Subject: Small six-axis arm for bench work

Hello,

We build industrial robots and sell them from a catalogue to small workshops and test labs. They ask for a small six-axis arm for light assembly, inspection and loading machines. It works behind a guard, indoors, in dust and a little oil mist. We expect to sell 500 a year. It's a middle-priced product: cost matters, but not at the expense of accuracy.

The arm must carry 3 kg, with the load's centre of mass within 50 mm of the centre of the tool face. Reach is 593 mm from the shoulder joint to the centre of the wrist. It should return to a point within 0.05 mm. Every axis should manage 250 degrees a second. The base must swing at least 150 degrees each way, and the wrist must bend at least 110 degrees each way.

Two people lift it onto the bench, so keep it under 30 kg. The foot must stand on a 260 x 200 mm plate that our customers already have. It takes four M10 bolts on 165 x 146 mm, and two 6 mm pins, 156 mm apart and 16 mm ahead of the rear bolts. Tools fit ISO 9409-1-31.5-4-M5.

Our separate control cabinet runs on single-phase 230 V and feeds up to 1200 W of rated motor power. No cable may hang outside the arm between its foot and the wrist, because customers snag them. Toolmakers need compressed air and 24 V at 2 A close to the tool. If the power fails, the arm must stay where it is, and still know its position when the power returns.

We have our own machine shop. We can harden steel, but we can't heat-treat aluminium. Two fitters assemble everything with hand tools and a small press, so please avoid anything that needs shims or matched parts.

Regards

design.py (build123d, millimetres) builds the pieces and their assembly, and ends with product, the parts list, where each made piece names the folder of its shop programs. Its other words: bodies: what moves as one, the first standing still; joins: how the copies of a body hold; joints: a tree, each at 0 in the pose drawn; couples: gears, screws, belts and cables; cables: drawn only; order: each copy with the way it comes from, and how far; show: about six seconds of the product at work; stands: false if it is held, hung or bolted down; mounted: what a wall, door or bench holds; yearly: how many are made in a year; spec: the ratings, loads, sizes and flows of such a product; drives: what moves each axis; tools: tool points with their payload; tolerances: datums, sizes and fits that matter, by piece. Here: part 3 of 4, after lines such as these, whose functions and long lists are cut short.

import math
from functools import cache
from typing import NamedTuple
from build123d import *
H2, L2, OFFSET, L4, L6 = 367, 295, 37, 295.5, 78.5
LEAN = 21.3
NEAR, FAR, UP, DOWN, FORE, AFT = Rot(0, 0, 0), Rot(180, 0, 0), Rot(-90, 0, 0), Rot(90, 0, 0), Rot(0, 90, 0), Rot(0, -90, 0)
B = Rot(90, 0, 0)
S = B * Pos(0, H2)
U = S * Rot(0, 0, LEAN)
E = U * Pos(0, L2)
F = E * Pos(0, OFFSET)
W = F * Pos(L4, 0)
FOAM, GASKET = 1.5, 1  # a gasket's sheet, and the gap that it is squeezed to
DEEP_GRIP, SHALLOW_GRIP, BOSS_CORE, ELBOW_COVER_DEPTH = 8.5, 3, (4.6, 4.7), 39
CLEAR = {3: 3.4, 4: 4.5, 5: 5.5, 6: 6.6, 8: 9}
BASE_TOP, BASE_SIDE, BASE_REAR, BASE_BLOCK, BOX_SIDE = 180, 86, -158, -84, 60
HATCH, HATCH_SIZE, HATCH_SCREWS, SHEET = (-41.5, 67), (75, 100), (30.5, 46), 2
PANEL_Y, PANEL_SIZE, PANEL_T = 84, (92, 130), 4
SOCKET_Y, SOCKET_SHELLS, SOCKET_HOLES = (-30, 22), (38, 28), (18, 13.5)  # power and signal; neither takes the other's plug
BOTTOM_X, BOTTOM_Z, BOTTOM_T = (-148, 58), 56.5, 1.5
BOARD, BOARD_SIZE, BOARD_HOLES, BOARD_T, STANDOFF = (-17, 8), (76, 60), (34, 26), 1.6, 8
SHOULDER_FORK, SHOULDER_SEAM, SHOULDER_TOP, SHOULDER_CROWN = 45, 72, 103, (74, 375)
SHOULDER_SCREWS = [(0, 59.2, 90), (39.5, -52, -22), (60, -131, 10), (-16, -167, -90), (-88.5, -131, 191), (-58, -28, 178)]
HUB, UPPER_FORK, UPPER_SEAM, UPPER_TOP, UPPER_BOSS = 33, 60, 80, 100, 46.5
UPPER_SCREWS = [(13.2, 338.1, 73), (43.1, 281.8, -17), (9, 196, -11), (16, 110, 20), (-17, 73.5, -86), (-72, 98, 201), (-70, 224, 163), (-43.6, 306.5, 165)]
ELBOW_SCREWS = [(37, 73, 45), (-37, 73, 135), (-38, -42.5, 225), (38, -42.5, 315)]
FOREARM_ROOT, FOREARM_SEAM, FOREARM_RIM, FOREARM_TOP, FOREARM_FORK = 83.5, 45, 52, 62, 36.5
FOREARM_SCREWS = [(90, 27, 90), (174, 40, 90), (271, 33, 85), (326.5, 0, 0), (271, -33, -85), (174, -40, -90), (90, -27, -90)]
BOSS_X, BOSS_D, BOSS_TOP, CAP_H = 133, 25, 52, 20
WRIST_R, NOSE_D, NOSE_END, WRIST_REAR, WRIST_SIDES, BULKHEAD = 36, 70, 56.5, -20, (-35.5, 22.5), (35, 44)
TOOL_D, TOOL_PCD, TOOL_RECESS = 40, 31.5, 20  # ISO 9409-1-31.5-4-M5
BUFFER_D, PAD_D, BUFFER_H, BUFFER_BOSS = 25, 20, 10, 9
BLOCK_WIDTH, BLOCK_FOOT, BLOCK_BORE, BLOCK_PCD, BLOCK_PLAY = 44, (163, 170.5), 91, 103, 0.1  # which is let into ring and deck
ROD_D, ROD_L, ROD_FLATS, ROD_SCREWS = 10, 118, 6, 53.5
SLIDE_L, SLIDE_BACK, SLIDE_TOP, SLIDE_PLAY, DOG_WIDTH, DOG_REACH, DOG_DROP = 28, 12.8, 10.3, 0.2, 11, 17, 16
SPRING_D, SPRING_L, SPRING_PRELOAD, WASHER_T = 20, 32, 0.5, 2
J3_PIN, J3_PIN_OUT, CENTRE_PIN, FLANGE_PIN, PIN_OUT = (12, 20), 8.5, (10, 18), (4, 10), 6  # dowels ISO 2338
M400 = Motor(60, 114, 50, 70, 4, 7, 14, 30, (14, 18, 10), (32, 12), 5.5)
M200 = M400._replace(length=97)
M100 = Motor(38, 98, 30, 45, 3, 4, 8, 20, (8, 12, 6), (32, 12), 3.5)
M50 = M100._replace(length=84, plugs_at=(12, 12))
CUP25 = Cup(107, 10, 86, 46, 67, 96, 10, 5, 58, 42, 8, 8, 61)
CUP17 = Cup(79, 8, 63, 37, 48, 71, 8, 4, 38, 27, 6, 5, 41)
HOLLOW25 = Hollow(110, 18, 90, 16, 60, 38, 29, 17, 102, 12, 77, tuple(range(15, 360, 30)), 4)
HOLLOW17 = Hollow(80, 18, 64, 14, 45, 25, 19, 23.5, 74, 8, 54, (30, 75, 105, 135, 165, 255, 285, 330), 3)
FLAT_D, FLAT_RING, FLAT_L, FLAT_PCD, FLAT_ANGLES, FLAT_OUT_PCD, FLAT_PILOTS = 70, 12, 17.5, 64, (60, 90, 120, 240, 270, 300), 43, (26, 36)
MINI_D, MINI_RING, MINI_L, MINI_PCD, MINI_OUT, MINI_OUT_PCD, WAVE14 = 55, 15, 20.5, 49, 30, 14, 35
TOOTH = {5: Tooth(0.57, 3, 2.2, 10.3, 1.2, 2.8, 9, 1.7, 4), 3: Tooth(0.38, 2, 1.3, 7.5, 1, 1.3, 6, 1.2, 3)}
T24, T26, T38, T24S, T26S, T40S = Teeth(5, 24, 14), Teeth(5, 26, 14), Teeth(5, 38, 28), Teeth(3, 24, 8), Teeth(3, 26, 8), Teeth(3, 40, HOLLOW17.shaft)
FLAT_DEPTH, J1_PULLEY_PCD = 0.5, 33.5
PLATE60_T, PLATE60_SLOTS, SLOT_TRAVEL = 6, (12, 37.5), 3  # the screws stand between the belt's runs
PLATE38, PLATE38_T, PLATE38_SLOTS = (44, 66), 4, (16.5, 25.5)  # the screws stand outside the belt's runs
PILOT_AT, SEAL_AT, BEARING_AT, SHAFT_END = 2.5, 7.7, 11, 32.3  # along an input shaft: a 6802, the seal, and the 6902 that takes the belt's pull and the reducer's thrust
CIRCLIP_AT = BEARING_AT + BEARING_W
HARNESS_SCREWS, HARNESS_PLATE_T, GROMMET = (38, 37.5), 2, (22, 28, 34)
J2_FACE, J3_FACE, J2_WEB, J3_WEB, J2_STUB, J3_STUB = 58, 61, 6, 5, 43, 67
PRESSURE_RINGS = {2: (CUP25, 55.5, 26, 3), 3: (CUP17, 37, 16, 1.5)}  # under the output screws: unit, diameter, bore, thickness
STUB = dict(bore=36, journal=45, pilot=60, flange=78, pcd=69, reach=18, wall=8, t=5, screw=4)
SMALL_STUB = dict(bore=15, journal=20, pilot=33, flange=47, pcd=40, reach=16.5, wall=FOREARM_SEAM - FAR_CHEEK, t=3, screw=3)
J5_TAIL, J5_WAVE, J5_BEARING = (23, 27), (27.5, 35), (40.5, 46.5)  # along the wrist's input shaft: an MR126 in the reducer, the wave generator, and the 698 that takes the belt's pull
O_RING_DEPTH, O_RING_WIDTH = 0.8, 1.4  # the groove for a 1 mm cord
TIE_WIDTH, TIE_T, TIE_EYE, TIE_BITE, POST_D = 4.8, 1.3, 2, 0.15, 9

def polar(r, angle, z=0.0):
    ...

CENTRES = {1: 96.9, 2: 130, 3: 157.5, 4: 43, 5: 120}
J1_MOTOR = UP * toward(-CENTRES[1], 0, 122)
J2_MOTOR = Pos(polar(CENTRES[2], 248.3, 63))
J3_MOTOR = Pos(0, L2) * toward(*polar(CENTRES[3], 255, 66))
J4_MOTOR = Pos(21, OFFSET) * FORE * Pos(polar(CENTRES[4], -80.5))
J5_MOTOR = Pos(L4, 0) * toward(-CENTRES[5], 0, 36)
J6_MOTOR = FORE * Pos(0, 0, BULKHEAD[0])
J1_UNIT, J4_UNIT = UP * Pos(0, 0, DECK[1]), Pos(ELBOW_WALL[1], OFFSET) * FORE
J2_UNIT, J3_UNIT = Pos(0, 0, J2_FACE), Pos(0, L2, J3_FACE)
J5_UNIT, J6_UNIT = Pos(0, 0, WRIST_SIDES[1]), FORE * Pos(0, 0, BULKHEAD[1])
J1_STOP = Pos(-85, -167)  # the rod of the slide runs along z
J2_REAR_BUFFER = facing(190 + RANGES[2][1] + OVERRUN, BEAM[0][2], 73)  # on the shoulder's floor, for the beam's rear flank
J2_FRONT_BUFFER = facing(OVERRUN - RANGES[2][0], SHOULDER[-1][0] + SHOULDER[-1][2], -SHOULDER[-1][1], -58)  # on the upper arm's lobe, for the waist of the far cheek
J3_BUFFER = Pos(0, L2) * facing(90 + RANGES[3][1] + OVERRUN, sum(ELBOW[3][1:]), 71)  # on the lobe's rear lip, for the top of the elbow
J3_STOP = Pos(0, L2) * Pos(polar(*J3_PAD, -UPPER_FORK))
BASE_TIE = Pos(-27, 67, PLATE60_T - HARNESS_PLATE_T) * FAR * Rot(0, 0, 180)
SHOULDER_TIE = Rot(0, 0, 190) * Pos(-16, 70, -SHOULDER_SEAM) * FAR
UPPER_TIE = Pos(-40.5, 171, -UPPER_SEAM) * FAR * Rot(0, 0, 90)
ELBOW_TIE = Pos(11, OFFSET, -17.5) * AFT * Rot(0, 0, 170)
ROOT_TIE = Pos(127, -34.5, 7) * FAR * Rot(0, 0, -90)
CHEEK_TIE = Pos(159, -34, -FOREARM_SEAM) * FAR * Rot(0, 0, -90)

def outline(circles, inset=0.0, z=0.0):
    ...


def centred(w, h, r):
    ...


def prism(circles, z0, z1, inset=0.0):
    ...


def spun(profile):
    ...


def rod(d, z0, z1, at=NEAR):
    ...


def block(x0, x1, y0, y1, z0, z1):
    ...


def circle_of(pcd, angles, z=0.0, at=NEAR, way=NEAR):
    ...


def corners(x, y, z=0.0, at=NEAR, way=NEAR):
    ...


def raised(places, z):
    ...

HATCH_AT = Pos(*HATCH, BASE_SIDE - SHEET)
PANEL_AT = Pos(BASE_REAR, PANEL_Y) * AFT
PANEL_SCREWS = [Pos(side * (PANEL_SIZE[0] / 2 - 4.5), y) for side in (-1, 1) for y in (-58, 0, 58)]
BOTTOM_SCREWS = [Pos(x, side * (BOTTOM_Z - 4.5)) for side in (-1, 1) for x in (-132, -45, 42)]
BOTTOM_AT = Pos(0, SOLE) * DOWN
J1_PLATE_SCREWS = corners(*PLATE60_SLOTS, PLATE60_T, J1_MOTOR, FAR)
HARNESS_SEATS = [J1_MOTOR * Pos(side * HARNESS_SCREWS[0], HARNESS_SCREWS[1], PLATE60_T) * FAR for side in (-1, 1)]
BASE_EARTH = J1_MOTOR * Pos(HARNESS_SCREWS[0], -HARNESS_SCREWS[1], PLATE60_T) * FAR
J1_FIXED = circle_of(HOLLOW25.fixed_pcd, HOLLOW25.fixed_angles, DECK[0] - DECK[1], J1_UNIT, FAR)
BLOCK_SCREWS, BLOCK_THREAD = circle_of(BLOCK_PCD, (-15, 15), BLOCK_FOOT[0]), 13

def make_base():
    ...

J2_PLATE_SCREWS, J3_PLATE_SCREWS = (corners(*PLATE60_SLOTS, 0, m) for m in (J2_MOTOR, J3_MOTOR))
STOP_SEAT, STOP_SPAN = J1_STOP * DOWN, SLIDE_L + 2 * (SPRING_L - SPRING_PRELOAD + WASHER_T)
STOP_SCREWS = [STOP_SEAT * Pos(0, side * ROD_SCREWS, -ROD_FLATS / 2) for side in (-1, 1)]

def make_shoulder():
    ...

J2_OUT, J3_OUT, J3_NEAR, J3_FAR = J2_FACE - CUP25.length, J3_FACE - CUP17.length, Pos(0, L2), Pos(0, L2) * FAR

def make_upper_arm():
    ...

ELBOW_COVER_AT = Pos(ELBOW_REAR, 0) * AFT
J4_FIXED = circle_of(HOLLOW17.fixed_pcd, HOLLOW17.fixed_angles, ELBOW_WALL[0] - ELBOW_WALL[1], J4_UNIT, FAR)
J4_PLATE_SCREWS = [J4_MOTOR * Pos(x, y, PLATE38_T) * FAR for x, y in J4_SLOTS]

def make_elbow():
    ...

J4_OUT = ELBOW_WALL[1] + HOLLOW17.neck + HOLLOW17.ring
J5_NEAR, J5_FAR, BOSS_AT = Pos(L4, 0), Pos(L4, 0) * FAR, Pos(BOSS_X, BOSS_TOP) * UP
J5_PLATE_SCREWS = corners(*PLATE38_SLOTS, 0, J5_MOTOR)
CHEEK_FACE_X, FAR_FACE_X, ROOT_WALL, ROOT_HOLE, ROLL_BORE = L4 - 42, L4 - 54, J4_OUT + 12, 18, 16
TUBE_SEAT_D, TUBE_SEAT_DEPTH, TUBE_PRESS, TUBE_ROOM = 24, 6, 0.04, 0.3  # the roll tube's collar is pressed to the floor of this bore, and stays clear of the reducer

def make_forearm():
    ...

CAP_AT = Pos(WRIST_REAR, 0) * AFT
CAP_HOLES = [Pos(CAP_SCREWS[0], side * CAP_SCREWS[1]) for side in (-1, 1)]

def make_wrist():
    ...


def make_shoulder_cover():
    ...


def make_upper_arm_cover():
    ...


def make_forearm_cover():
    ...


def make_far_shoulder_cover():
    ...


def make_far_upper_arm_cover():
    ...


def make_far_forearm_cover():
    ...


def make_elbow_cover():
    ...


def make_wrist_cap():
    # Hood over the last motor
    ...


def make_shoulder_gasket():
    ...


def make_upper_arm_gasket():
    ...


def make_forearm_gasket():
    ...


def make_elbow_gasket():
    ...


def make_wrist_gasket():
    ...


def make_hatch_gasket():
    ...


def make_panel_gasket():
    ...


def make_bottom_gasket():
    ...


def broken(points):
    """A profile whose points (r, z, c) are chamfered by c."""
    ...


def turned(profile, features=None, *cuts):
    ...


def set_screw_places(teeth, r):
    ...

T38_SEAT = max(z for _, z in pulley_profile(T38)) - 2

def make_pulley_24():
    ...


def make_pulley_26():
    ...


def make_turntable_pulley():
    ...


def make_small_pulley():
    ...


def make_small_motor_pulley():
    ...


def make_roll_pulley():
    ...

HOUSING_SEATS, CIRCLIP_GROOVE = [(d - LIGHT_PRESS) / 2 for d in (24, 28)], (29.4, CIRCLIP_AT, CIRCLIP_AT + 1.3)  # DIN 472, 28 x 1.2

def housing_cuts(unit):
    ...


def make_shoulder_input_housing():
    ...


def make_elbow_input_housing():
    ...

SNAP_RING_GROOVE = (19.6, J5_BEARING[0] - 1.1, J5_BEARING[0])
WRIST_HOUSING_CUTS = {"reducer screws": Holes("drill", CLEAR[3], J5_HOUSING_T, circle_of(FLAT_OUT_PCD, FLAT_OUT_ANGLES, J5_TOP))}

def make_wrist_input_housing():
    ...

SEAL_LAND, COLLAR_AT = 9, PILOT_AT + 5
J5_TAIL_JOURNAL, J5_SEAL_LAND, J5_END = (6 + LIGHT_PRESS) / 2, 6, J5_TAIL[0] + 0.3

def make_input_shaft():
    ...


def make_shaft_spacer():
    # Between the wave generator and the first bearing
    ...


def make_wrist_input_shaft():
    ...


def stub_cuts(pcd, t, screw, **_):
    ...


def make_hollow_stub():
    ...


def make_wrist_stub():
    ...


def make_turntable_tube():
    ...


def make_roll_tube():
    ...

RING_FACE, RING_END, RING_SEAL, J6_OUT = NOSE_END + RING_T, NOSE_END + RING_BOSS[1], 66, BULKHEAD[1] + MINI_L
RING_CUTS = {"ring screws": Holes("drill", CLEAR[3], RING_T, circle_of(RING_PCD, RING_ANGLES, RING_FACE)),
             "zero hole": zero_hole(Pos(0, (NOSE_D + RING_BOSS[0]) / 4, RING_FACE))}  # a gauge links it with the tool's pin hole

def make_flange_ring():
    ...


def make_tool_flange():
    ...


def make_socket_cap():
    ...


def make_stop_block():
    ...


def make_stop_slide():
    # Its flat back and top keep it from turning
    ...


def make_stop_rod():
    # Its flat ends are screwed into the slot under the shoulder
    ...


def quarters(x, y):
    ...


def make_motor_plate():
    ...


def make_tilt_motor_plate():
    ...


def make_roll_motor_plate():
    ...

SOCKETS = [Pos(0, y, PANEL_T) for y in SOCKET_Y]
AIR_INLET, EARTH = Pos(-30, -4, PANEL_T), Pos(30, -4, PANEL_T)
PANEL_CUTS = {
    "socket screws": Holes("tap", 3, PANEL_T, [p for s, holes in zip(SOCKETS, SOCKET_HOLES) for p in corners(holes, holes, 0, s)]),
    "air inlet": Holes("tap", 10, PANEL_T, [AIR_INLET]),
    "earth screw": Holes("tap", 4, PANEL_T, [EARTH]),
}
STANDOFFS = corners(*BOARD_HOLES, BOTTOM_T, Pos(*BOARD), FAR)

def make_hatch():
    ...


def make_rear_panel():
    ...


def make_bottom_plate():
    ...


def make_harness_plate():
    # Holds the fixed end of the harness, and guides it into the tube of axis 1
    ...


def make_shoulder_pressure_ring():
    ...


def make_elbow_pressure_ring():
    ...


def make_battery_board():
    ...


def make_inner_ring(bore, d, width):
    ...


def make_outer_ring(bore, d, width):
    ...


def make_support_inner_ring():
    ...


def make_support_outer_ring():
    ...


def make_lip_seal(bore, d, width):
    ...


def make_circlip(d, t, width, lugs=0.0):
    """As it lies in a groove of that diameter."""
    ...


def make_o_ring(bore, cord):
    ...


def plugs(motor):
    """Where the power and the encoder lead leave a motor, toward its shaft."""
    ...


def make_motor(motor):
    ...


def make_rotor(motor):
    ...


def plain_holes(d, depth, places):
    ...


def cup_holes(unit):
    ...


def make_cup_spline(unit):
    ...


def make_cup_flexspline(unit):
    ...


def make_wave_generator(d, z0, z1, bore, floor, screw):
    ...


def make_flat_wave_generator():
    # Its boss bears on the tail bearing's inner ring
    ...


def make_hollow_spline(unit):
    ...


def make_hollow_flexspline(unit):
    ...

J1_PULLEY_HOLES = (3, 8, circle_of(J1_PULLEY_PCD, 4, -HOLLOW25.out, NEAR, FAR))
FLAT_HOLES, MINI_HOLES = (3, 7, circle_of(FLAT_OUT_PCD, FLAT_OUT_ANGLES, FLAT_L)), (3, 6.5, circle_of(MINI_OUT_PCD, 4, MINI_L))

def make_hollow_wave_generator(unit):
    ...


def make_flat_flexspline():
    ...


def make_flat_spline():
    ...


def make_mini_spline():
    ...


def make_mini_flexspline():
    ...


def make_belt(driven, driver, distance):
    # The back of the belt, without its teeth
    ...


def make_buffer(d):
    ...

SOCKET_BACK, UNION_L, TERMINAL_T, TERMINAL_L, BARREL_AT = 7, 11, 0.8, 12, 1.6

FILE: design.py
def panel_socket(shell, holes, key, contacts, mode):
    """A square flange, a shell with its key at that angle, and pins or female contacts."""
    with BuildPart() as socket:
        extrude(Face(outline(centred(2 * holes + 9, 2 * holes + 9, 4))), 3.5, dir=(0, 0, 1))
        add([rod(shell - 2, -SOCKET_BACK, 0), rod(shell, 3.5, 15)])
        add([rod(shell - 5, 6, 15), *plain_holes(CLEAR[3], 3.5, corners(holes, holes, 3.5))], mode=Mode.SUBTRACT)
        add(Rot(0, 0, key) * block(shell / 2 - 4, shell / 2 - 2, -1.25, 1.25, 6, 14))
        add([rod(1.6, *((6, 13) if mode == Mode.ADD else (0, 6)), p) for pcd, n in contacts for p in circle_of(pcd, n)], mode=mode)
    return socket.part


def make_power_socket():
    return panel_socket(SOCKET_SHELLS[0], SOCKET_HOLES[0], 90, ((10, 6), (18, 12), (26, 12)), Mode.ADD)


def make_signal_socket():
    return panel_socket(SOCKET_SHELLS[1], SOCKET_HOLES[1], 210, ((5, 4), (11, 8), (17, 12)), Mode.SUBTRACT)


def make_air_inlet():
    return turned([(2, -UNION_L), (4.3, -UNION_L), (4.3, -8), (5, -8), (5, 0), (6.5, 0), (6.5, 4), (4.5, 4), (4.5, UNION_L), (2, UNION_L), (2, 1), (1.25, 1), (1.25, -1), (2, -1)])


def make_ring_terminal():
    with BuildPart() as terminal:
        extrude(Face(outline([(0, 0, 4), (7, 0, 1.2)])), TERMINAL_T, dir=(0, 0, 1))
        add(rod(3.2, 6.5, TERMINAL_L, Pos(0, 0, BARREL_AT) * FORE))
        add(rod(4.3, 0, TERMINAL_T), mode=Mode.SUBTRACT)
    return terminal.part


def make_nut():
    with BuildPart() as nut:
        with BuildSketch():
            RegularPolygon(3.5, 6, major_radius=False)
            Circle(2, mode=Mode.SUBTRACT)
        extrude(amount=3.2)
        add(spun([(0, 0), (3.5, 0), (4.1, 0.46), (4.1, 2.74), (3.5, 3.2), (0, 3.2)]), mode=Mode.INTERSECT)
    return nut.part


def make_base_grommet():
    bore, groove, lip = (d / 2 for d in GROMMET)
    t = HARNESS_PLATE_T
    return turned(broken([(bore, -3, 0.8), (lip, -3, 2), (lip, 0), (groove, 0), (groove, t), (lip, t), (lip, t + 3, 2), (bore, t + 3, 0.8)]))


def make_root_grommet():
    end = ROOT_WALL - J4_OUT
    bore, r = ROLL_BORE / 2, ROOT_HOLE / 2 + 0.2
    return turned([(bore, TUBE_SEAT_DEPTH), (r, TUBE_SEAT_DEPTH), (r, end), (r + 0.4, end), (r - 0.3, end + 1.5), (bore, end + 1.5)])


def make_cable_bush():
    r, t, reach = SMALL_STUB["bore"] / 2, SMALL_STUB["t"], SMALL_STUB["reach"]
    return turned(broken([(6.8, -reach), (r, -reach), (r + 0.5, 0.5 - reach), (r, 1 - reach), (r, 0.4 * t), (r + 0.6 * t, t), (6.8, t, 0.8)]), None, block(0, 2 * r, -1.8, 1.8, -reach, t))


def loop_round(circles, bite, t, width):
    """A strap round these circles (x, z, r), and the room in it."""
    hull = list(dict.fromkeys(max(circles, key=lambda c: polar(1, a).dot(Vector(*c[:2])) + c[2]) for a in range(0, 360, 3)))
    return DOWN * prism(hull, -width / 2, width / 2, bite - t), DOWN * prism(hull, -width, width, bite)


def make_cable_tie(leads):
    # Its head is screwed to the link, and its strap is pulled into the leads' jackets
    strap, room = loop_round(leads, TIE_BITE, TIE_T, TIE_WIDTH)
    with BuildPart() as tie:
        extrude(Face(outline([(0, 0, 4), (4, 0, 3)])), TIE_EYE, dir=(0, 0, 1))
        add([block(4, strap.center().X, -3, 3, 0, strap.center().Z), strap])
        add([room, rod(CLEAR[3], 0, TIE_EYE)], mode=Mode.SUBTRACT)
    return tie.part


def make_motor_tie():
    # Straps the last motor's leads to its side, ahead of their plugs
    corner = M50.side / 2 - 6.5
    strap, room = loop_round([(x, z, 6.5) for x, z in quarters(corner, corner)] + [(y, z + TIE_BITE, d / 2) for d, y, z in WRIST_LEADS], 0, 1, 3.6)
    with BuildPart() as tie:
        add([strap, block(6, 11, -2.5, 2.5, -M50.side / 2 - 6, -M50.side / 2)])
        add(room, mode=Mode.SUBTRACT)
    return tie.part


def make_connector(d, lead):
    """Plug and socket, mated."""
    return turned(broken([(lead / 2, -10), (d / 2, -10, 1), (d / 2, 10, 1), (lead / 2, 10)]))


def make_user_socket():
    return turned([(0, -11), (8, -11), (8, 0), (9.5, 0), (9.5, 3), (8, 3), (8, 12), (6, 12), (6, 5), (0, 5)])


CELL_D, CELL_L, CELL_AXIS, CELL_Y = 14.3, 50.3, 8.7, -16


def make_cell_holder():
    with BuildPart() as holder:
        add(block(-28.5, 28.5, -8.5, 8.5, 0, 12))
        add([rod(CELL_D, -CELL_L / 2, CELL_L / 2, Pos(0, 0, CELL_AXIS) * FORE), block(-CELL_L / 2, CELL_L / 2, 0.4 - CELL_D / 2, CELL_D / 2 - 0.4, CELL_AXIS, 20)], mode=Mode.SUBTRACT)
    return holder.part


def make_cell():
    return turned([(0, 0), (CELL_D / 2, 0), (CELL_D / 2, CELL_L - 1.2), (2.55, CELL_L - 1.2), (2.55, CELL_L), (0, CELL_L)])


# ---------------------------------------------------------------- where each copy stands, on which body, and in what order it goes on
PLACES, BODIES, JOINS, ORDER = {}, {"base": []}, [], []
J1, J2, J3, J4, J5, J6 = B * J1_UNIT, S * J2_UNIT, U * J3_UNIT, E * J4_UNIT, W * J5_UNIT, W * J6_UNIT
MOTORS = {1: B * J1_MOTOR, 2: S * J2_MOTOR, 3: U * J3_MOTOR, 4: E * J4_MOTOR, 5: F * J5_MOTOR, 6: W * J6_MOTOR}
MOTOR_KINDS = {1: (M400, "400 W", 180), 2: (M400, "400 W", 0), 3: (M200, "200 W", 180), 4: (M100, "100 W", 90), 5: (M50, "50 W", 0), 6: (M50, "50 W", 0)}
LINKS = ["base", "shoulder", "upper arm", "elbow", "forearm", "wrist", "flange"]
COUPLES, DRIVEN_BY = [], {}


def copies(piece, body, *places):
    known = PLACES.setdefault(piece, [])
    names = [f"{piece}-{len(known) + k + 1}" for k in range(len(places))]
    known += places
    BODIES.setdefault(body, []).extend(names)
    return names


def axis_of(place):
    return [round(v, 6) for v in Plane(place).z_dir]


def put(names, way=None, travel=30):
    return {"put": names} if way is None else {"put": names, "from": axis_of(way), "travel": travel}


def grouped(name, steps, way, travel):
    return [{"group": name, "steps": steps}, put([f"@{name}"], way, travel)]


def screws(piece, body, places, grip=0.0, link=NEAR):
    places = [link * p for p in raised(places, grip)]
    return put(copies(piece, body, *places), places[0], int(piece.rpartition("x")[2].split()[0]) + 8)


def locked(d, length, *where):
    return screws(f"Screw M{d}x{length} thread lock", *where)


def on_washers(d, *where):
    return screws(f"Washer screw M{d}x{4 * d} thread lock", *where)


def pulley_on(piece, teeth, body, place):
    d = TOOTH[teeth.pitch].screw
    length = 4 if teeth == T40S else {3: 5, 4: 8}[d]  # the set screws end below the roots of the grooves
    seats = teeth.bore / 2 - FLAT_DEPTH, teeth.bore / 2
    pins = [place * set_screw_places(teeth, r + length)[k] for k, r in enumerate(seats)]
    return copies(piece, body, place), [put(copies(f"Set screw M{d}x{length} thread lock", body, p), p, 12) for p in pins]

def motor_on(axis):
    motor, power, turn = MOTOR_KINDS[axis]
    DRIVEN_BY[axis] = copies(f"Motor {power}", LINKS[axis - 1], MOTORS[axis] * Rot(0, 0, turn)) + copies(f"Rotor {power}", f"motor {axis}", MOTORS[axis])
    return DRIVEN_BY[axis], circle_of(motor.pcd, 4, -motor.flange, MOTORS[axis], FAR)


def belt_drive(axis, plate, piece, teeth, reach, driven, belt, way, travel, flange_inside=False):
    """The motor is built up on its plate with its pulley, and goes in. The belt goes over a pulley's open end with the plate slid in; the plate's screws come last."""
    at, link, motor, t = MOTORS[axis], LINKS[axis - 1], MOTOR_KINDS[axis][0], TOOTH[teeth.pitch]
    unit, seats = motor_on(axis)
    wheel, pins = pulley_on(piece, teeth, f"motor {axis}", at * (Pos(0, 0, reach - t.flange) if flange_inside else Pos(0, 0, reach + t.width + t.flange) * FAR))
    steps = [put(copies(plate, link, at)), put(unit, at * FAR, 40), locked(motor.screw, 4 * motor.screw - 4, link, seats), put(wheel, at), *pins]
    middle = at * Pos(0, 0, reach + t.width / 2)
    hub = Plane(middle).to_local_coords(AXES[axis].position)
    band = copies(belt, link, middle * Pos(hub.X, hub.Y) * Rot(0, 0, math.degrees(math.atan2(-hub.Y, -hub.X))))
    COUPLES.append({"follows": f"motor {axis}", "drive": f"input {axis}", "between": wheel + driven, "belt": band[0]})
    motor_in, belt_on = grouped(f"motor {axis}", steps, way, travel), [{"put": band, "in_place": "wound"}]
    return belt_on + motor_in if flange_inside else motor_in + belt_on


def reduction(axis, ratio, wave, flexspline):
    COUPLES.append({"follows": f"input {axis}" if axis < 6 else "motor 6", "drive": f"axis {axis}", "ratio": -ratio, "between": wave + flexspline, "unit": True})


def bearing(name, place, inner_body, outer_body):
    return copies(f"Bearing {name} inner", inner_body, place), copies(f"Bearing {name} outer", outer_body, place)


def pressed(a, b):
    JOINS.append([a[0], b[0], "press"])


def snapped(a, b):
    JOINS.append([a[0], b[0], "snap"])


def dowel(name, size, body, place, into):
    pin = copies(f"{name} {size[0]}x{size[1]}", body, place)
    pressed(pin, into)
    return pin


def support(axis, piece, size, name, place, link):
    """The bearing goes through the far cheek into the hub; the hollow stub follows it."""
    stub = copies(piece, link, place)
    inner, outer = bearing(name, place * Pos(0, 0, -size["reach"]), link, LINKS[axis])
    pressed(outer, [f"{LINKS[axis].capitalize()}-1"])
    return [put(inner + outer, place, 60), put(stub, place, 60), locked(size["screw"], 2 * size["screw"] + 4, link, stub_cuts(**size)["flange screws"].places, 0, place)]


def cup_joint(axis, size, unit, ratio, web, joint, screw_lengths):
    """Reducer on its centre pin, pressure ring and output screws, then the input shaft in its housing with wave generator and pulley."""
    at, link, fast = AXES[axis], LINKS[axis - 1], f"input {axis}"
    output = at * Rot(0, 0, LEAN * (axis == 2))
    spline, flexspline = copies(f"Circular spline {size}", link, at), copies(f"Flexspline {size}", LINKS[axis], output)
    housing, shaft, wave = copies(f"{joint} input housing", link, at), copies("Input shaft", fast, at), copies(f"Wave generator {size}", fast, at)
    small, large = (bearing(name, at * Pos(0, 0, z), fast, link) for name, z in (("6802", PILOT_AT), ("6902", BEARING_AT)))
    for inner, outer in (small, large):
        pressed(outer, housing)
        pressed(inner, shaft)
    seal, clip = copies("Input seal", link, at * Pos(0, 0, SEAL_AT)), copies("Circlip", link, at * Pos(0, 0, CIRCLIP_AT))
    pressed(seal, housing)
    snapped(clip, housing)
    wheel, pins = pulley_on("Pulley 24", T24, fast, at * Pos(0, 0, CIRCLIP_AT + TOOTH[5].boss))
    steps = [put(housing), put(seal, at), put(large[0] + large[1], at), put(clip, at, 10), put(shaft, at * FAR, 45), put(small[0] + small[1], at * FAR),
             put(copies("Shaft spacer", fast, at), at * FAR), put(wave, at * FAR), locked(5, 16, fast, [at * Pos(0, 0, -13) * FAR]), put(wheel, at), *pins]
    reduction(axis, ratio, wave, flexspline)
    centre = dowel("Centre pin", CENTRE_PIN, LINKS[axis], at * Pos(0, 0, -unit.length - PIN_OUT), flexspline)
    grip = web + PRESSURE_RINGS[axis][-1]
    ring = copies(f"{joint} pressure ring", LINKS[axis], output * Pos(0, 0, -unit.length - grip))
    return wheel, [
        *grouped(f"reducer {axis}", [put(spline + flexspline), put(centre, at * FAR)], at, 80), put(ring, at * FAR, 110), locked(unit.out_screw, screw_lengths[0], LINKS[axis], cup_holes(unit)[2], grip, output),
        put(copies(f"O-ring {size}", link, at * Pos(0, 0, -0.4)), at, 40), *grouped(fast, steps, at, 50),
        locked(unit.screw, screw_lengths[1], link, housing_cuts(unit)["reducer screws"].places, 0, at)]


def hollow_joint(axis, size, unit, tube, outer_screw):
    """The hollow reducer is screwed to the link that it turns, with the cable tube between them."""
    at, link = AXES[axis], LINKS[axis]
    parts = [copies(f"Hollow {name} {size}", body, at) for name, body in (("spline", LINKS[axis - 1]), ("flexspline", link), ("wave generator", f"input {axis}"))]
    reduction(axis, 50, parts[2], parts[1])
    liner = copies(tube, link, at * Pos(0, 0, unit.neck + unit.ring))
    pressed(liner, [f"{link.capitalize()}-1"])
    return [put(liner, at * FAR, 20), put([p[0] for p in parts], at * FAR, 90),
            locked(unit.screw, outer_screw, link, circle_of(unit.pcd, unit.count, unit.neck, at, FAR))]


def sealed(cover, foam, way, travel):
    """A gasket is stuck on its cover's rim, and goes on with it."""
    JOINS.append([foam[0], cover[0], "glue"])
    return grouped(cover[0].lower(), [put(cover), put(foam, way * FAR, 15)], way, travel)


def covers(name, link, frame, points, seam, grip, length):
    steps = []
    for side, way, piece in ((1, NEAR, f"{name} cover"), (-1, FAR, f"Far {name.lower()} cover")):
        steps += [*sealed(copies(piece, link, frame), copies(f"{name} gasket", link, frame * Pos(0, 0, side * seam - FOAM * (side < 0))), frame * way, 40),
                  screws(f"Cover screw M3x{length} nylon patch", link, [Pos(x, y, side * seam) * way for x, y, _ in points], grip, frame)]
    return steps


AXES = {1: J1, 2: J2, 3: J3, 4: J4, 5: J5, 6: J6}
REACH60, REACH_ROLL, REACH_TILT = 17, 10, 12.8

# axis 1
ORDER += [put(copies("Base", "base", B)), put(copies("Stop block", "base", B * UP), J1, 40), locked(6, 20, "base", BLOCK_SCREWS, BLOCK_FOOT[1] - BLOCK_FOOT[0], B * UP)]
stop = [put(copies("Stop rod", "shoulder", S * J1_STOP)), put(copies("Stop slide", "shoulder", S * J1_STOP), S, ROD_L)]
for end in (S * J1_STOP, S * J1_STOP * FAR):
    stop += [put(copies(piece, "shoulder", end * Pos(0, 0, z)), end, ROD_L / 2) for piece, z in (("Stop spring", (SLIDE_L - SPRING_PRELOAD) / 2), ("Stop washer", STOP_SPAN / 2 - WASHER_T))]
ORDER += grouped("turntable", [put(copies("Shoulder", "shoulder", S)), *grouped("stop", stop, S * STOP_SEAT, 30), locked(5, 16, "shoulder", STOP_SCREWS, ROD_FLATS, S),
                               *hollow_joint(1, 25, HOLLOW25, "Turntable tube", 25), put(copies("Buffer", "shoulder", S * J2_REAR_BUFFER), S * J2_REAR_BUFFER, 15)], J1, 90)
j1_wheel = copies("Turntable pulley", "input 1", J1 * Pos(0, 0, -HOLLOW25.out - T38_SEAT))
ORDER += [locked(4, 16, "base", J1_FIXED, 0, B), *belt_drive(1, "Motor plate", "Pulley 24", T24, REACH60, j1_wheel, "Belt 350 5M", J1 * FAR, 160),
          put(j1_wheel, J1 * FAR, 160), locked(3, 10, "input 1", J1_PULLEY_HOLES[2], 4, J1), on_washers(4, "base", J1_PLATE_SCREWS, PLATE60_T, B)]

# axis 2
j2_wheel, steps = cup_joint(2, 25, CUP25, 100, J2_WEB, "Shoulder", (20, 25))
stop, cap = dowel("Stop pin", J3_PIN, "upper arm", U * J3_STOP * Pos(0, 0, J3_PIN_OUT - J3_PIN[1]), ["Upper arm-1"]), copies("Stop cap", "upper arm", U * J3_STOP)
pressed(cap, stop)
ORDER += grouped("upper arm", [put(copies("Upper arm", "upper arm", U)), put(stop, U * FAR), put(cap, U, 15), put(copies("Buffer", "upper arm", U * J2_FRONT_BUFFER), U * J2_FRONT_BUFFER, 15),
                               put(copies("Elbow buffer", "upper arm", U * J3_BUFFER), U * J3_BUFFER, 15)], U * UP, 160)
ORDER += [*steps, *support(2, "Hollow stub", STUB, "6809", S * FAR * Pos(0, 0, J2_STUB), "shoulder"),
          *belt_drive(2, "Motor plate", "Pulley 24", T24, REACH60, j2_wheel, "Belt 380 5M", S, 140), on_washers(4, "shoulder", J2_PLATE_SCREWS, PLATE60_T, S)]

# axis 3
j3_wheel, steps = cup_joint(3, 17, CUP17, 80, J3_WEB, "Elbow", (16, 20))
ORDER += [put(copies("Elbow", "elbow", E), U * UP, 120), *steps, *support(3, "Hollow stub", STUB, "6809", U * J3_FAR * Pos(0, 0, J3_STUB), "upper arm"),
          *belt_drive(3, "Motor plate", "Pulley 26", T26, REACH60, j3_wheel, "Belt 440 5M", U, 130), on_washers(4, "upper arm", J3_PLATE_SCREWS, PLATE60_T, U)]

# axis 6, in the wrist
unit, seats = motor_on(6)
wave, flexspline = copies("Mini wave generator", "motor 6", J6), copies("Mini flexspline", "flange", J6)
reduction(6, 50, wave, flexspline)
ring, seal = copies("Flange ring", "wrist", W * FORE), copies("Flange seal", "wrist", W * FORE * Pos(0, 0, RING_SEAL))
pressed(seal, ring)
tilt_flexspline, strap = copies("Flat flexspline", "wrist", J5), copies("Motor tie", "wrist", W * Pos(WRIST_REAR - 5, 0) * Rot(0, 0, 90))
JOINS.append([strap[0], unit[0], "tie"])
drive_pin = dowel("Drive pin", FLANGE_PIN, "flange", circle_of(MINI_OUT_PCD, [90], MINI_L - PIN_OUT, J6)[0], flexspline)
wrist = [put(copies("Wrist", "wrist", W)), put(copies("O-ring 32x1", "wrist", MOTORS[6] * Pos(0, 0, O_RING_DEPTH / 2)), W * AFT, 70),
         put(unit, W * AFT, 90), locked(3, 12, "wrist", seats), put(wave, J6), locked(3, 8, "motor 6", [J6 * Pos(0, 0, 13)]),
         *grouped("reducer 6", [put(copies("Mini spline", "wrist", J6) + flexspline), put(drive_pin, J6, 15), put(copies("O-ring 38x1", "wrist", J6 * Pos(0, 0, O_RING_DEPTH / 2)), J6 * FAR, 10)], J6, 30),
         locked(3, 20, "wrist", circle_of(MINI_PCD, 6, MINI_RING, J6)),
         *grouped("ring", [put(ring), put(seal, J6 * FAR, 15)], J6, 20), locked(3, 16, "wrist", RING_CUTS["ring screws"].places, 0, W * FORE),
         put(copies("Tool flange", "flange", W * FORE), J6), locked(3, 10, "flange", MINI_HOLES[2], 4, J6),
         {"put": strap, "in_place": "tied"},  # the motor's two short leads are plugged in and tied here, and later drawn out through the stub
         *sealed(copies("Wrist cap", "wrist", W * CAP_AT), copies("Wrist gasket", "wrist", W * CAP_AT), W * AFT, 40), screws("Cover screw M3x8 nylon patch", "wrist", CAP_HOLES, SHALLOW_GRIP, W * CAP_AT),
         put(copies("Flat spline", "forearm", J5) + tilt_flexspline, J5, 20), locked(3, 20, "wrist", circle_of(FLAT_PCD, FLAT_ANGLES, FLAT_RING, J5)),
         put(copies("O-ring 36x1", "forearm", J5 * Pos(0, 0, FLAT_L - O_RING_WIDTH / 2)), J5, 10)]

# axis 5, in the forearm
housing, shaft, wave = copies("Wrist input housing", "forearm", W), copies("Wrist input shaft", "input 5", W), copies("Flat wave generator", "input 5", W)
reduction(5, 80, wave, tilt_flexspline)
front, tail = bearing("698", W * Pos(0, 0, J5_BEARING[0]), "input 5", "forearm"), bearing("MR126", W * Pos(0, 0, J5_TAIL[0]), "input 5", "wrist")
clip, seal = copies("Snap ring", "forearm", W * Pos(0, 0, J5_BEARING[0] - 1)), copies("Wrist input seal", "forearm", W * Pos(0, 0, SNAP_RING_GROOVE[1] - 3.1))
for pair in ((front[1], housing), (seal, housing), (front[0], shaft), (tail[0], shaft)):
    pressed(*pair)
snapped(clip, housing)
j5_wheel, pins = pulley_on("Small pulley", T24S, "input 5", W * Pos(0, 0, J5_BEARING[1] + TOOTH[3].boss))
steps = [put(housing), put(front[0] + front[1], W * FAR, 15), put(clip, W * FAR, 10), put(seal, W * FAR, 10), put(shaft, W * FAR), put(wave, W * FAR, 15), put(tail[0] + tail[1], W * FAR, 15),
         screws("Flanged screw M3x8 thread lock", "input 5", [W * Pos(0, 0, J5_TAIL[0]) * FAR]), put(j5_wheel, W, 15), *pins]
forearm = [put(copies("Forearm", "forearm", F)), *grouped("wrist", wrist, F * FORE, 110), *grouped("input 5", steps, W, 30),
           screws("Button screw M3x12 thread lock", "forearm", WRIST_HOUSING_CUTS["reducer screws"].places, 0, W), *support(5, "Wrist stub", SMALL_STUB, "6804", F * J5_FAR * Pos(0, 0, FOREARM_SEAM), "forearm"),
           *belt_drive(5, "Tilt motor plate", "Small motor pulley", T26S, REACH_TILT, j5_wheel, "Belt 315 3M", F, 110), on_washers(3, "forearm", J5_PLATE_SCREWS, PLATE38_T, F)]

# axis 4
j4_wheel, pins = pulley_on("Roll pulley", T40S, "input 4", J4 * Pos(0, 0, TOOTH[3].width + TOOTH[3].flange - HOLLOW17.out) * FAR)
grommet = copies("Root grommet", "forearm", F * Pos(J4_OUT, 0) * FORE)
snapped(grommet, ["Forearm-1"])
ORDER += grouped("forearm", [*forearm, put(grommet, J4 * FAR), *hollow_joint(4, 17, HOLLOW17, "Roll tube", 25), put(j4_wheel, J4 * FAR, 20), *pins], J4, 80)
ORDER += [locked(3, 12, "elbow", J4_FIXED, 0, E), *belt_drive(4, "Roll motor plate", "Small motor pulley", T26S, REACH_ROLL, j4_wheel, "Belt 186 3M", E * AFT, 120, flange_inside=True),
          on_washers(3, "elbow", J4_PLATE_SCREWS, PLATE38_T, E)]

# electrics and covers
PANEL, BOTTOM, HARNESS_AT = B * PANEL_AT, B * BOTTOM_AT, MOTORS[1] * Pos(0, 0, PLATE60_T - HARNESS_PLATE_T)
STUD = PANEL * EARTH * Pos(0, 0, -PANEL_T) * FAR
TERMINALS = [STUD * Rot(0, 0, 90), STUD * Pos(0, 0, TERMINAL_T) * Rot(0, 0, -90), B * BASE_EARTH * Rot(0, 0, -90)]
earth = [put(copies("Ring terminal", "base", p), p, 10) for p in TERMINALS]
BOARD_AT = BOTTOM * Pos(*BOARD, BOTTOM_T - STANDOFF) * FAR
back, foam = copies("Rear panel", "base", PANEL), copies("Panel gasket", "base", PANEL * Pos(0, 0, -GASKET))
JOINS.append([foam[0], back[0], "glue"])
panel = [put(back), put(foam, PANEL * FAR, 15), put(copies("Power socket", "base", PANEL * SOCKETS[0]) + copies("Signal socket", "base", PANEL * SOCKETS[1]), PANEL),
         locked(3, 8, "base", PANEL_CUTS["socket screws"].places, 3.5, PANEL), put(copies("Air inlet", "base", PANEL * AIR_INLET), PANEL),
         *earth[:2], screws("Earth screw M4x12", "base", [STUD], 2 * TERMINAL_T), put(copies("Earth nut", "base", PANEL * EARTH), PANEL, 15)]
holdfast, grommet = copies("Harness plate", "base", HARNESS_AT), copies("Base grommet", "base", HARNESS_AT * Pos(0, CENTRES[1]))
snapped(grommet, holdfast)
ORDER += [*grouped("harness plate", [put(holdfast), put(grommet, J1 * FAR, 10)], J1 * FAR, 140), locked(4, 12, "base", HARNESS_SEATS, HARNESS_PLATE_T, B),
          earth[2], screws("Earth screw M4x12", "base", [BASE_EARTH], TERMINAL_T, B)]
plate, posts = copies("Bottom plate", "base", BOTTOM), copies("Standoff", "base", *[BOTTOM * p for p in STANDOFFS])
board, holder = copies("Battery board", "base", BOARD_AT), copies("Cell holder", "base", BOARD_AT * Pos(0, CELL_Y, BOARD_T))
cell = copies("Cell", "base", BOARD_AT * Pos(-CELL_L / 2, CELL_Y, BOARD_T + CELL_AXIS) * FORE)
JOINS += [[post, plate[0], "press"] for post in posts] + [[holder[0], board[0], "solder"], [cell[0], holder[0], "snap"]]  # the standoffs are clinched
foam = copies("Bottom gasket", "base", BOTTOM * Pos(0, 0, -GASKET))
JOINS.append([foam[0], plate[0], "glue"])
bottom = [put(plate), put(foam, BOTTOM * FAR, 15), put(posts, BOTTOM, 15), put(board, BOARD_AT), put(holder, BOARD_AT), screws("Button screw M3x6", "base", corners(*BOARD_HOLES), BOARD_T, BOARD_AT)]
bush = copies("Cable bush", "forearm", F * J5_FAR * Pos(0, 0, FOREARM_SEAM))
snapped(bush, ["Wrist stub-1"])
TIES = {"Base tie": ("base", MOTORS[1] * BASE_TIE), "Shoulder tie": ("shoulder", S * SHOULDER_TIE), "Upper arm tie": ("upper arm", U * UPPER_TIE),
        "Elbow tie": ("elbow", E * ELBOW_TIE), "Root tie": ("forearm", F * ROOT_TIE), "Cheek tie": ("forearm", F * CHEEK_TIE)}
for name, (link, seat) in TIES.items():
    tie = copies(name, link, seat)
    ORDER += [{"put": tie, "path": [[0, 0, -30], [0, -25, 0], [0, 0, -110]]} if link == "base" else put(tie, seat, 70 if name == "Root tie" else 10), locked(3, 8, link, [seat], TIE_EYE)]
# The wrist's leads are coupled in the forearm, between its two ties
WRIST_LEADS = [(4, 2.2, -21), (3, -1.7, -20.5)]  # diameter, and y and z beside the last motor
COUPLED = [(Vector(144, -21.2, 1.8), Vector(144, -19.8, -51.5)), (Vector(139, -24.6, 0.4), Vector(133, -23.7, -51.5))]
ORDER += [{"put": copies(name, "forearm", F * Plane((a + b) / 2, z_dir=b - a).location), "in_place": "threaded"} for name, (a, b) in zip(("Power connector", "Encoder connector"), COUPLED)]
ORDER += [put(bush, F * FAR),
          *grouped("panel", panel, PANEL, 30), screws("Cover screw M3x8 nylon patch", "base", PANEL_SCREWS, PANEL_T, PANEL),
          *grouped("bottom", bottom, BOTTOM, 50), screws("Button screw M3x6", "base", BOTTOM_SCREWS, BOTTOM_T, BOTTOM),
          put(copies("User socket", "forearm", F * BOSS_AT), F * UP), put(copies("Socket cap", "forearm", F * BOSS_AT), F * UP),
          *covers("Shoulder", "shoulder", S, SHOULDER_SCREWS, SHOULDER_SEAM, DEEP_GRIP, 16), *covers("Upper arm", "upper arm", U, UPPER_SCREWS, UPPER_SEAM, DEEP_GRIP, 16),
          *covers("Forearm", "forearm", F, FOREARM_SCREWS, FOREARM_SEAM, SHALLOW_GRIP, 8),
          *sealed(copies("Elbow cover", "elbow", E * ELBOW_COVER_AT), copies("Elbow gasket", "elbow", E * ELBOW_COVER_AT), E * AFT, 50),
          screws("Cover screw M3x16 nylon patch", "elbow", [Pos(x, y) for x, y, _ in ELBOW_SCREWS], DEEP_GRIP, E * ELBOW_COVER_AT),
          {"put": cell, "path": [[0, 0, 40], [0, -25, 0], [-24, 0, 0], [0, -70, 0]]},  # the cell goes in and out through the hatch
          *sealed(copies("Hatch", "base", B * HATCH_AT), copies("Hatch gasket", "base", B * HATCH_AT * Pos(0, 0, -GASKET)), B, 30), screws("Cover screw M3x8 nylon patch", "base", corners(*HATCH_SCREWS), SHEET, B * HATCH_AT)]


# ---------------------------------------------------------------- harness
def spot(link, frame, x, y, z, r=0.0):
    return link, (frame * Pos(x, y, z)).position, r


def on_link(link, frame, *points):
    return [spot(link, frame, *p) for p in points]


def in_base(*points):
    return on_link("base", B, *points)


# The middle of the harness, from axis 1 back round its slack loop to the tie in the base, and on to the forearm.
# Slack loops in the upper arm's lobe, under the elbow's roof and in the forearm's root keep the twist of axes 3 and 4 under 360 degrees a metre
LOOP = in_base((0, 100, 0), (0, 56, 0, 23), (32, 56, -43, 23), (32, 112, -43, 23), (-45, 112, -43))
IN_SHOULDER = in_base((0, 100, 0)) + on_link("shoulder", S, (0, -125, 0, 24), (22, -125, -77.5, 24), (0, 0, -77.5, 23))
TO_UPPER_TIE = IN_SHOULDER + on_link("upper arm", U, (0, 0, -14.5, 20), (25, 65, -13, 20), (-8, 90, -14.5, 20), (-8, 90, -82.5, 20), (-4, 156, -86, 22), (-68, 156, -86, 20))
TO_ELBOW_TIE = TO_UPPER_TIE + on_link("upper arm", U, (-48, 228, -88, 21), (0, 228, -88, 21), (-7, 178, -76, 40), (-5, 120, -48, 24), (-44, 76, -48, 21), (-72, 118, -48, 21), (-27, 146, -57, 25), (-25, 178, -74, 30), (-22, 224, -73, 40), (0, L2, -89, 20))
TO_ELBOW_TIE += on_link("elbow", E, (0, 0, -36.5, 19), (0, 66, -26, 18))
TRUNK = TO_ELBOW_TIE + on_link("elbow", E, (12, 66, 28, 20), (-57, 61, 28, 18), (-62, OFFSET, 0, 18))
TRUNK += on_link("forearm", F, (121, 0, 0, 19), (121, -17, 46, 19), (119, 30, 45, 19), (116, 30, -43, 22), (112, -24, -43, 22), (104, -24, 4, 19), (130, -24, 4))
# The leads are laid round each other, by so many degrees after each bend of these loops
LAY = dict.fromkeys(range(len(TO_UPPER_TIE) - 1, len(TO_ELBOW_TIE) - 3), 22) | dict.fromkeys(range(len(TO_ELBOW_TIE) - 1, len(TRUNK) - 2), 14)


def lane_of(lane):
    """A lead's place (radius, angle) round axis 1."""
    return (B * UP * Pos(polar(*lane))).position


def strand(trunk, offset, lay={}):
    """One lead along the trunk, which starts that far from its middle."""
    line, ways = [], [(b[1] - a[1]).normalized() for a, b in zip(trunk, trunk[1:])]
    for k, ((link, point, r), before, after) in enumerate(zip(trunk, ways[:1] + ways, ways + ways[-1:])):
        slide = offset.dot(after) / (1 + before.dot(after))
        inward = (after - before * before.dot(after)).normalized() if r else offset * 0
        line.append((link, point + offset - before * slide, r - offset.dot(inward)))
        offset = (offset - (before + after) * slide).rotate(Axis((0, 0, 0), after), lay.get(k, 0))
    return line


def cable(d, finish, line):
    """A lead along straight runs, bent round each corner."""
    ways = [(b[1] - a[1]).normalized() for a, b in zip(line, line[1:])]
    through = []
    for (link, point, r), before, after in zip(line, ways[:1] + ways, ways + ways[-1:]):
        reach = max(r, 3.05 * d) * math.tan(math.radians(before.get_angle(after) / 2))
        for p, way in ((point - before * reach, before), (point + after * reach, after)):
            if not through or (p - Vector(*through[-1][1])).length > 1:
                through.append([link, [round(v, 2) for v in p], [round(v, 4) for v in way]])
    return {"d": d, "finish": finish, "through": through}


def plugged(axis, lead, way, run):
    """The last straight of a motor's power (0) or encoder (1) lead, which leaves its plug that way."""
    motor, _, turn = MOTOR_KINDS[axis]
    width, length, height = motor.plug
    face = plugs(motor)[lead] + Vector(way[0] * height / 2, way[1] * width / 2, (way[2] - 1) * length / 2)
    return [spot(LINKS[axis - 1], MOTORS[axis] * Rot(0, 0, turn), *(face + Vector(way) * d)) for d in (run, 0)]


def onward(line, run, frame=None, *aside):
    """The lead leaves the trunk that far past its last bend but one, and may step aside."""
    (_, start, _), (link, end, _) = line[-2:]
    point = start + (end - start).normalized() * run
    return line[:-1] + [(line[-2][0], point, 0)] + [(line[-2][0], point + (frame * Pos(*step)).position - frame.position, 0) for step in aside]


def from_terminal(k, run):
    return [spot("base", TERMINALS[k], TERMINAL_L + x, 0, BARREL_AT) for x in (0, run)]


def from_panel(y, z, side):
    return in_base((PINS_X, y, z), (BASE_REAR + 20, y, z), (BASE_REAR + 20, y, side))


def from_board(plug, rise, x=None):
    start = [spot("base", BOARD_AT, *plug, BOARD_T + PLUG_H + z) for z in (0, rise)]
    return start + ([] if x is None else [spot("base", BOARD_AT, x - BOARD[0], plug[1], BOARD_T + PLUG_H + rise)])


def up_to(part, lane, start, x):
    """A lead from its start in the base. It joins the harness at x, and follows that part of it."""
    (_, tail, _), *loop = strand(LOOP, lane_of(lane))[:0:-1]
    _, y, z = Plane(B).to_local_coords(tail)
    return start + in_base((x, y, z)) + loop + strand(TRUNK, lane_of(lane), LAY)[1:len(part)]


def encoder(axis, part, lane, rise, x):
    return up_to(part, lane, from_board(ENCODER_PLUGS[axis - 1], rise, x), x)


ENCODER_PLUGS, SIGNAL_PLUG, PLUG_H = [(x, y) for x in (-18, 0, 18) for y in (11, 0)], (0, 22.5), 6  # the board's sockets for encoders 1 to 6
PINS_X = BASE_REAR - PANEL_T + SOCKET_BACK
CORE = [(3.55, 60 * k) for k in range(6)]  # six leads go right through; the others lie in the grooves between them
POWER, ENCODER = "orange rubber", "green rubber"


def in_forearm(line, x):
    _, y, z = Plane(F).to_local_coords(line[-1][1])
    return line[:-1] + [spot("forearm", F, x, y, z)]


CHEEK_LOOP = on_link("forearm", F, (150, -22, -51.5), (192, -22, -51.5, 30), (208, -22, -49, 30), (262, -20, -49, 19), (262, 20, -49, 19), (196, 22, -54, 19), (196, -21, -54.5, 18), (266, 0, -54.5, 30), (L4, 0, -54.5))


def to_wrist(line, lead):
    """Through the connector and the tie on the far cheek, round a flat loop to the stub, and along the motor to its plug."""
    _, y, z = WRIST_LEADS[lead]
    loop = strand(CHEEK_LOOP, (F * Pos(0, y)).position - F.position)[1:]
    return line[:-1] + on_link("forearm", F, *COUPLED[lead]) + loop + on_link("wrist", W, (0, y, z), (BULKHEAD[0] + plugs(M50)[lead].Z, y, z))


def to_boss(line, side):
    return in_forearm(line, 143 + 2.5 * side) + on_link("forearm", F, *[(BOSS_X + 3 * side, y, 2 * side) for y in (22, BOSS_TOP - 11)])


def to_tilt_motor(line, lead):
    """The power lead (0) passes under the encoder lead."""
    ahead, plug = plugged(5, lead, (0, 0, 1), (14, 36)[lead])
    x, y, z = Plane(F).to_local_coords(ahead[1])
    return in_forearm(line, (x, 146)[lead]) + on_link("forearm", F, (157, y, z)) * lead + [ahead, plug]


CABLES = [
    cable(5, POWER, from_panel(40, -2, -35)[:2] + plugged(1, 0, (0, 1, 0), 26.6)),  # P1
    cable(5, POWER, onward(up_to(IN_SHOULDER, (7.3, 90), from_panel(56, -4, -37), -75), 80, S, (-38, 0, -3)) + plugged(2, 0, (0, 0, -1), 52)),  # P2
    cable(5, POWER, onward(up_to(TO_UPPER_TIE, (7.3, 150), from_panel(50, -11, -50), -75), 48) + plugged(3, 0, (0, 0, -1), 83)),  # P3
    cable(4, POWER, onward(up_to(TO_ELBOW_TIE, (6.8, 30), from_panel(62, -4, -37), -75), 58, E, (-28, 0, 0)) + plugged(4, 0, (0, -1, 0), 18)),  # P4
    cable(4, POWER, to_tilt_motor(up_to(TRUNK, CORE[2], from_panel(44, -9, -44), -75), 0)),  # P5
    cable(4, POWER, to_wrist(up_to(TRUNK, CORE[4], from_panel(67, -4, -37), -75), 0)),  # P6
    cable(3, ENCODER, from_board(ENCODER_PLUGS[0], 12, -52) + plugged(1, 1, (0, -1, 0), 15)),  # E1
    cable(3, ENCODER, onward(encoder(2, IN_SHOULDER, (6.2, 270), 12, -56), 88, S, (-50, 0, 18)) + plugged(2, 1, (0, 0, -1), 18)),  # E2
    cable(3, ENCODER, onward(encoder(3, TO_UPPER_TIE, (6.2, 210), 17, -50), 50, U, (-14, 7, 18)) + plugged(3, 1, (0, 0, -1), 12)),  # E3
    cable(3, ENCODER, onward(encoder(4, TO_ELBOW_TIE, (6.2, 330), 17, -60), 52, E, (-40, 0, 0)) + plugged(4, 1, (0, -1, 0), 17)),  # E4
    cable(3, ENCODER, to_tilt_motor(encoder(5, TRUNK, CORE[1], 22, -46), 1)),  # E5
    cable(3, ENCODER, to_wrist(encoder(6, TRUNK, CORE[3], 22, -53), 1)),  # E6
    cable(6, "grey rubber", in_base((PINS_X, 106, 4), (BASE_REAR + 23, 106, 4), (BASE_REAR + 23, 106, 43), (-52, 106, 43)) + from_board(SIGNAL_PLUG, 50)[::-1]),  # signal lead
    cable(3, "black rubber", to_boss(up_to(TRUNK, CORE[5], from_panel(104, -8, -38), -90), -1)),  # user lead
    cable(4, "blue rubber", to_boss(up_to(TRUNK, CORE[0], in_base((BASE_REAR - PANEL_T + UNION_L, 80, -30), (-144, 80, -30), (-130, 86, -42)), -85), 1)),  # air tube
    cable(2, "yellow rubber", in_base((PINS_X, 54, 10), (-143, 54, 10), (-143, 54, 30)) + from_terminal(0, 14)[::-1]),  # earth, to the panel's stud
    cable(2, "yellow rubber", from_terminal(1, 8) + in_base((-109, 100, 37)) + from_terminal(2, 13.4)[::-1]),  # earth, on to the base
]


def gripped(tie):
    """The leads that pass a tie's head, as circles (x, z, r)."""
    seat, leads = Plane(TIES[tie][1]), []
    for lead in CABLES:
        points = [seat.to_local_coords(Vector(p)) for _, p, _ in lead["through"]]
        passing = [a + (b - a) * (a.Y / (a.Y - b.Y)) for a, b in zip(points, points[1:]) if a.Y * b.Y < 0]
        leads += [(p.X, p.Z, lead["d"] / 2) for p in passing if 0 < p.X < 25 and -5 < p.Z < 25]
    return leads


def placed(piece, shape):
    return [at * shape for at in PLACES[piece]]


if __name__ == "__main__":
    assembly = Compound(children=[
        *placed("Base", make_base()),  # Base
        *placed("Shoulder", make_shoulder()),  # Shoulder
        *placed("Upper arm", make_upper_arm()),  # Upper arm
        *placed("Elbow", make_elbow()),  # Elbow
        *placed("Forearm", make_forearm()),  # Forearm
        *placed("Wrist", make_wrist()),  # Wrist
        *placed("Shoulder cover", make_shoulder_cover()),  # Shoulder cover
        *placed("Far shoulder cover", make_far_shoulder_cover()),  # Far shoulder cover
        *placed("Upper arm cover", make_upper_arm_cover()),  # Upper arm cover
        *placed("Far upper arm cover", make_far_upper_arm_cover()),  # Far upper arm cover
        *placed("Forearm cover", make_forearm_cover()),  # Forearm cover
        *placed("Far forearm cover", make_far_forearm_cover()),  # Far forearm cover
        *placed("Elbow cover", make_elbow_cover()),  # Elbow cover
        *placed("Wrist cap", make_wrist_cap()),  # Wrist cap
        *placed("Socket cap", make_socket_cap()),  # Socket cap
        *placed("Shoulder gasket", make_shoulder_gasket()),  # Shoulder gasket
        *placed("Upper arm gasket", make_upper_arm_gasket()),  # Upper arm gasket
        *placed("Forearm gasket", make_forearm_gasket()),  # Forearm gasket
        *placed("Elbow gasket", make_elbow_gasket()),  # Elbow gasket
        *placed("Wrist gasket", make_wrist_gasket()),  # Wrist gasket
        *placed("Hatch gasket", make_hatch_gasket()),  # Hatch gasket
        *placed("Panel gasket", make_panel_gasket()),  # Panel gasket
        *placed("Bottom gasket", make_bottom_gasket()),  # Bottom gasket
        *placed("Hatch", make_hatch()),  # Hatch
        *placed("Rear panel", make_rear_panel()),  # Rear panel

        *placed("Bottom plate", make_bottom_plate()),  # Bottom plate
        *placed("Battery board", make_battery_board()),  # Battery board
        *placed("Harness plate", make_harness_plate()),  # Harness plate
        *placed("Shoulder pressure ring", make_shoulder_pressure_ring()),  # Shoulder pressure ring
        *placed("Elbow pressure ring", make_elbow_pressure_ring()),  # Elbow pressure ring
        *placed("Flange ring", make_flange_ring()),  # Flange ring
        *placed("Tool flange", make_tool_flange()),  # Tool flange
        *placed("Motor plate", make_motor_plate()),  # Motor plate
        *placed("Roll motor plate", make_roll_motor_plate()),  # Roll motor plate
        *placed("Tilt motor plate", make_tilt_motor_plate()),  # Tilt motor plate
        *placed("Pulley 24", make_pulley_24()),  # Pulley 24
        *placed("Pulley 26", make_pulley_26()),  # Pulley 26
        *placed("Turntable pulley", make_turntable_pulley()),  # Turntable pulley
        *placed("Small pulley", make_small_pulley()),  # Small pulley
        *placed("Small motor pulley", make_small_motor_pulley()),  # Small motor pulley
        *placed("Roll pulley", make_roll_pulley()),  # Roll pulley
        *placed("Shoulder input housing", make_shoulder_input_housing()),  # Shoulder input housing
        *placed("Elbow input housing", make_elbow_input_housing()),  # Elbow input housing
        *placed("Wrist input housing", make_wrist_input_housing()),  # Wrist input housing
        *placed("Input shaft", make_input_shaft()),  # Input shaft
        *placed("Shaft spacer", make_shaft_spacer()),  # Shaft spacer
        *placed("Wrist input shaft", make_wrist_input_shaft()),  # Wrist input shaft
        *placed("Hollow stub", make_hollow_stub()),  # Hollow stub
        *placed("Wrist stub", make_wrist_stub()),  # Wrist stub
        *placed("Turntable tube", make_turntable_tube()),  # Turntable tube
        *placed("Roll tube", make_roll_tube()),  # Roll tube
        *placed("Stop block", make_stop_block()),  # Stop block
        *placed("Stop slide", make_stop_slide()),  # Stop slide
        *placed("Stop rod", make_stop_rod()),  # Stop rod
        *placed("Motor 400 W", make_motor(M400)),  # Motor 400 W
        *placed("Rotor 400 W", make_rotor(M400)),  # Rotor 400 W
        *placed("Motor 200 W", make_motor(M200)),  # Motor 200 W
        *placed("Rotor 200 W", make_rotor(M200)),  # Rotor 200 W
        *placed("Motor 100 W", make_motor(M100)),  # Motor 100 W
        *placed("Rotor 100 W", make_rotor(M100)),  # Rotor 100 W
        *placed("Motor 50 W", make_motor(M50)),  # Motor 50 W
        *placed("Rotor 50 W", make_rotor(M50)),  # Rotor 50 W
        *placed("Hollow spline 25", make_hollow_spline(HOLLOW25)),  # Hollow spline 25
        *placed("Hollow flexspline 25", make_hollow_flexspline(HOLLOW25)),  # Hollow flexspline 25
        *placed("Hollow wave generator 25", make_hollow_wave_generator(HOLLOW25)),  # Hollow wave generator 25
        *placed("Hollow spline 17", make_hollow_spline(HOLLOW17)),  # Hollow spline 17
        *placed("Hollow flexspline 17", make_hollow_flexspline(HOLLOW17)),  # Hollow flexspline 17
        *placed("Hollow wave generator 17", make_hollow_wave_generator(HOLLOW17)),  # Hollow wave generator 17
        *placed("Circular spline 25", make_cup_spline(CUP25)),  # Circular spline 25
        *placed("Flexspline 25", make_cup_flexspline(CUP25)),  # Flexspline 25
        *placed("Wave generator 25", make_wave_generator(CUP25.wave, -13, -1, 12, (-8, -1), 5)),  # Wave generator 25
        *placed("O-ring 25", make_o_ring(CUP25.pilot + 4, 1.5)),  # O-ring 25
        *placed("Circular spline 17", make_cup_spline(CUP17)),  # Circular spline 17
        *placed("Flexspline 17", make_cup_flexspline(CUP17)),  # Flexspline 17
        *placed("Wave generator 17", make_wave_generator(CUP17.wave, -13, -1, 12, (-8, -1), 5)),  # Wave generator 17
        *placed("O-ring 17", make_o_ring(CUP17.pilot + 4, 1.5)),  # O-ring 17
        *placed("Flat spline", make_flat_spline()),  # Flat spline
        *placed("Flat flexspline", make_flat_flexspline()),  # Flat flexspline
        *placed("Flat wave generator", make_flat_wave_generator()),  # Flat wave generator
        *placed("Mini spline", make_mini_spline()),  # Mini spline
        *placed("Mini flexspline", make_mini_flexspline()),  # Mini flexspline
        *placed("Mini wave generator", make_wave_generator(WAVE14, 4, 13, 8, (4, 11), 3)),  # Mini wave generator
        *placed("Bearing 6809 inner", make_support_inner_ring()),  # Bearing 6809 inner
        *placed("Bearing 6809 outer", make_support_outer_ring()),  # Bearing 6809 outer
        *placed("Bearing 6804 inner", make_inner_ring(20, 32, 7)),  # Bearing 6804 inner
        *placed("Bearing 6804 outer", make_outer_ring(20, 32, 7)),  # Bearing 6804 outer
        *placed("Bearing 6902 inner", make_inner_ring(15, 28, 7)),  # Bearing 6902 inner
        *placed("Bearing 6902 outer", make_outer_ring(15, 28, 7)),  # Bearing 6902 outer
        *placed("Bearing 6802 inner", make_inner_ring(15, 24, 5)),  # Bearing 6802 inner
        *placed("Bearing 6802 outer", make_outer_ring(15, 24, 5)),  # Bearing 6802 outer
        *placed("Bearing 698 inner", make_inner_ring(8, 19, 6)),  # Bearing 698 inner
        *placed("Bearing 698 outer", make_outer_ring(8, 19, 6)),  # Bearing 698 outer
        *placed("Bearing MR126 inner", make_inner_ring(6, 12, 4)),  # Bearing MR126 inner
        *placed("Bearing MR126 outer", make_outer_ring(6, 12, 4)),  # Bearing MR126 outer
        *placed("Circlip", make_circlip(CIRCLIP_GROOVE[0], 1.2, 2.9, 5)),  # Circlip
        *placed("Snap ring", make_circlip(SNAP_RING_GROOVE[0], 1, 1.7)),  # Snap ring
        *placed("Input seal", make_lip_seal(2 * SEAL_LAND, 24, 3)),  # Input seal
        *placed("Wrist input seal", make_lip_seal(2 * J5_SEAL_LAND, 19, 3)),  # Wrist input seal
        *placed("O-ring 32x1", make_o_ring(32, 1)),  # O-ring 32x1
        *placed("O-ring 36x1", make_o_ring(36, 1)),  # O-ring 36x1
        *placed("O-ring 38x1", make_o_ring(38, 1)),  # O-ring 38x1
        *placed("Flange seal", make_lip_seal(TOOL_D, 50, 4)),  # Flange seal
        *placed("Belt 350 5M", make_belt(T38, T24, CENTRES[1])),  # Belt 350 5M
        *placed("Belt 380 5M", make_belt(T24, T24, CENTRES[2])),  # Belt 380 5M
        *placed("Belt 440 5M", make_belt(T24, T26, CENTRES[3])),  # Belt 440 5M
        *placed("Belt 186 3M", make_belt(T40S, T26S, CENTRES[4])),  # Belt 186 3M
        *placed("Belt 315 3M", make_belt(T24S, T26S, CENTRES[5])),  # Belt 315 3M
        *placed("Buffer", make_buffer(BUFFER_D)),  # Buffer
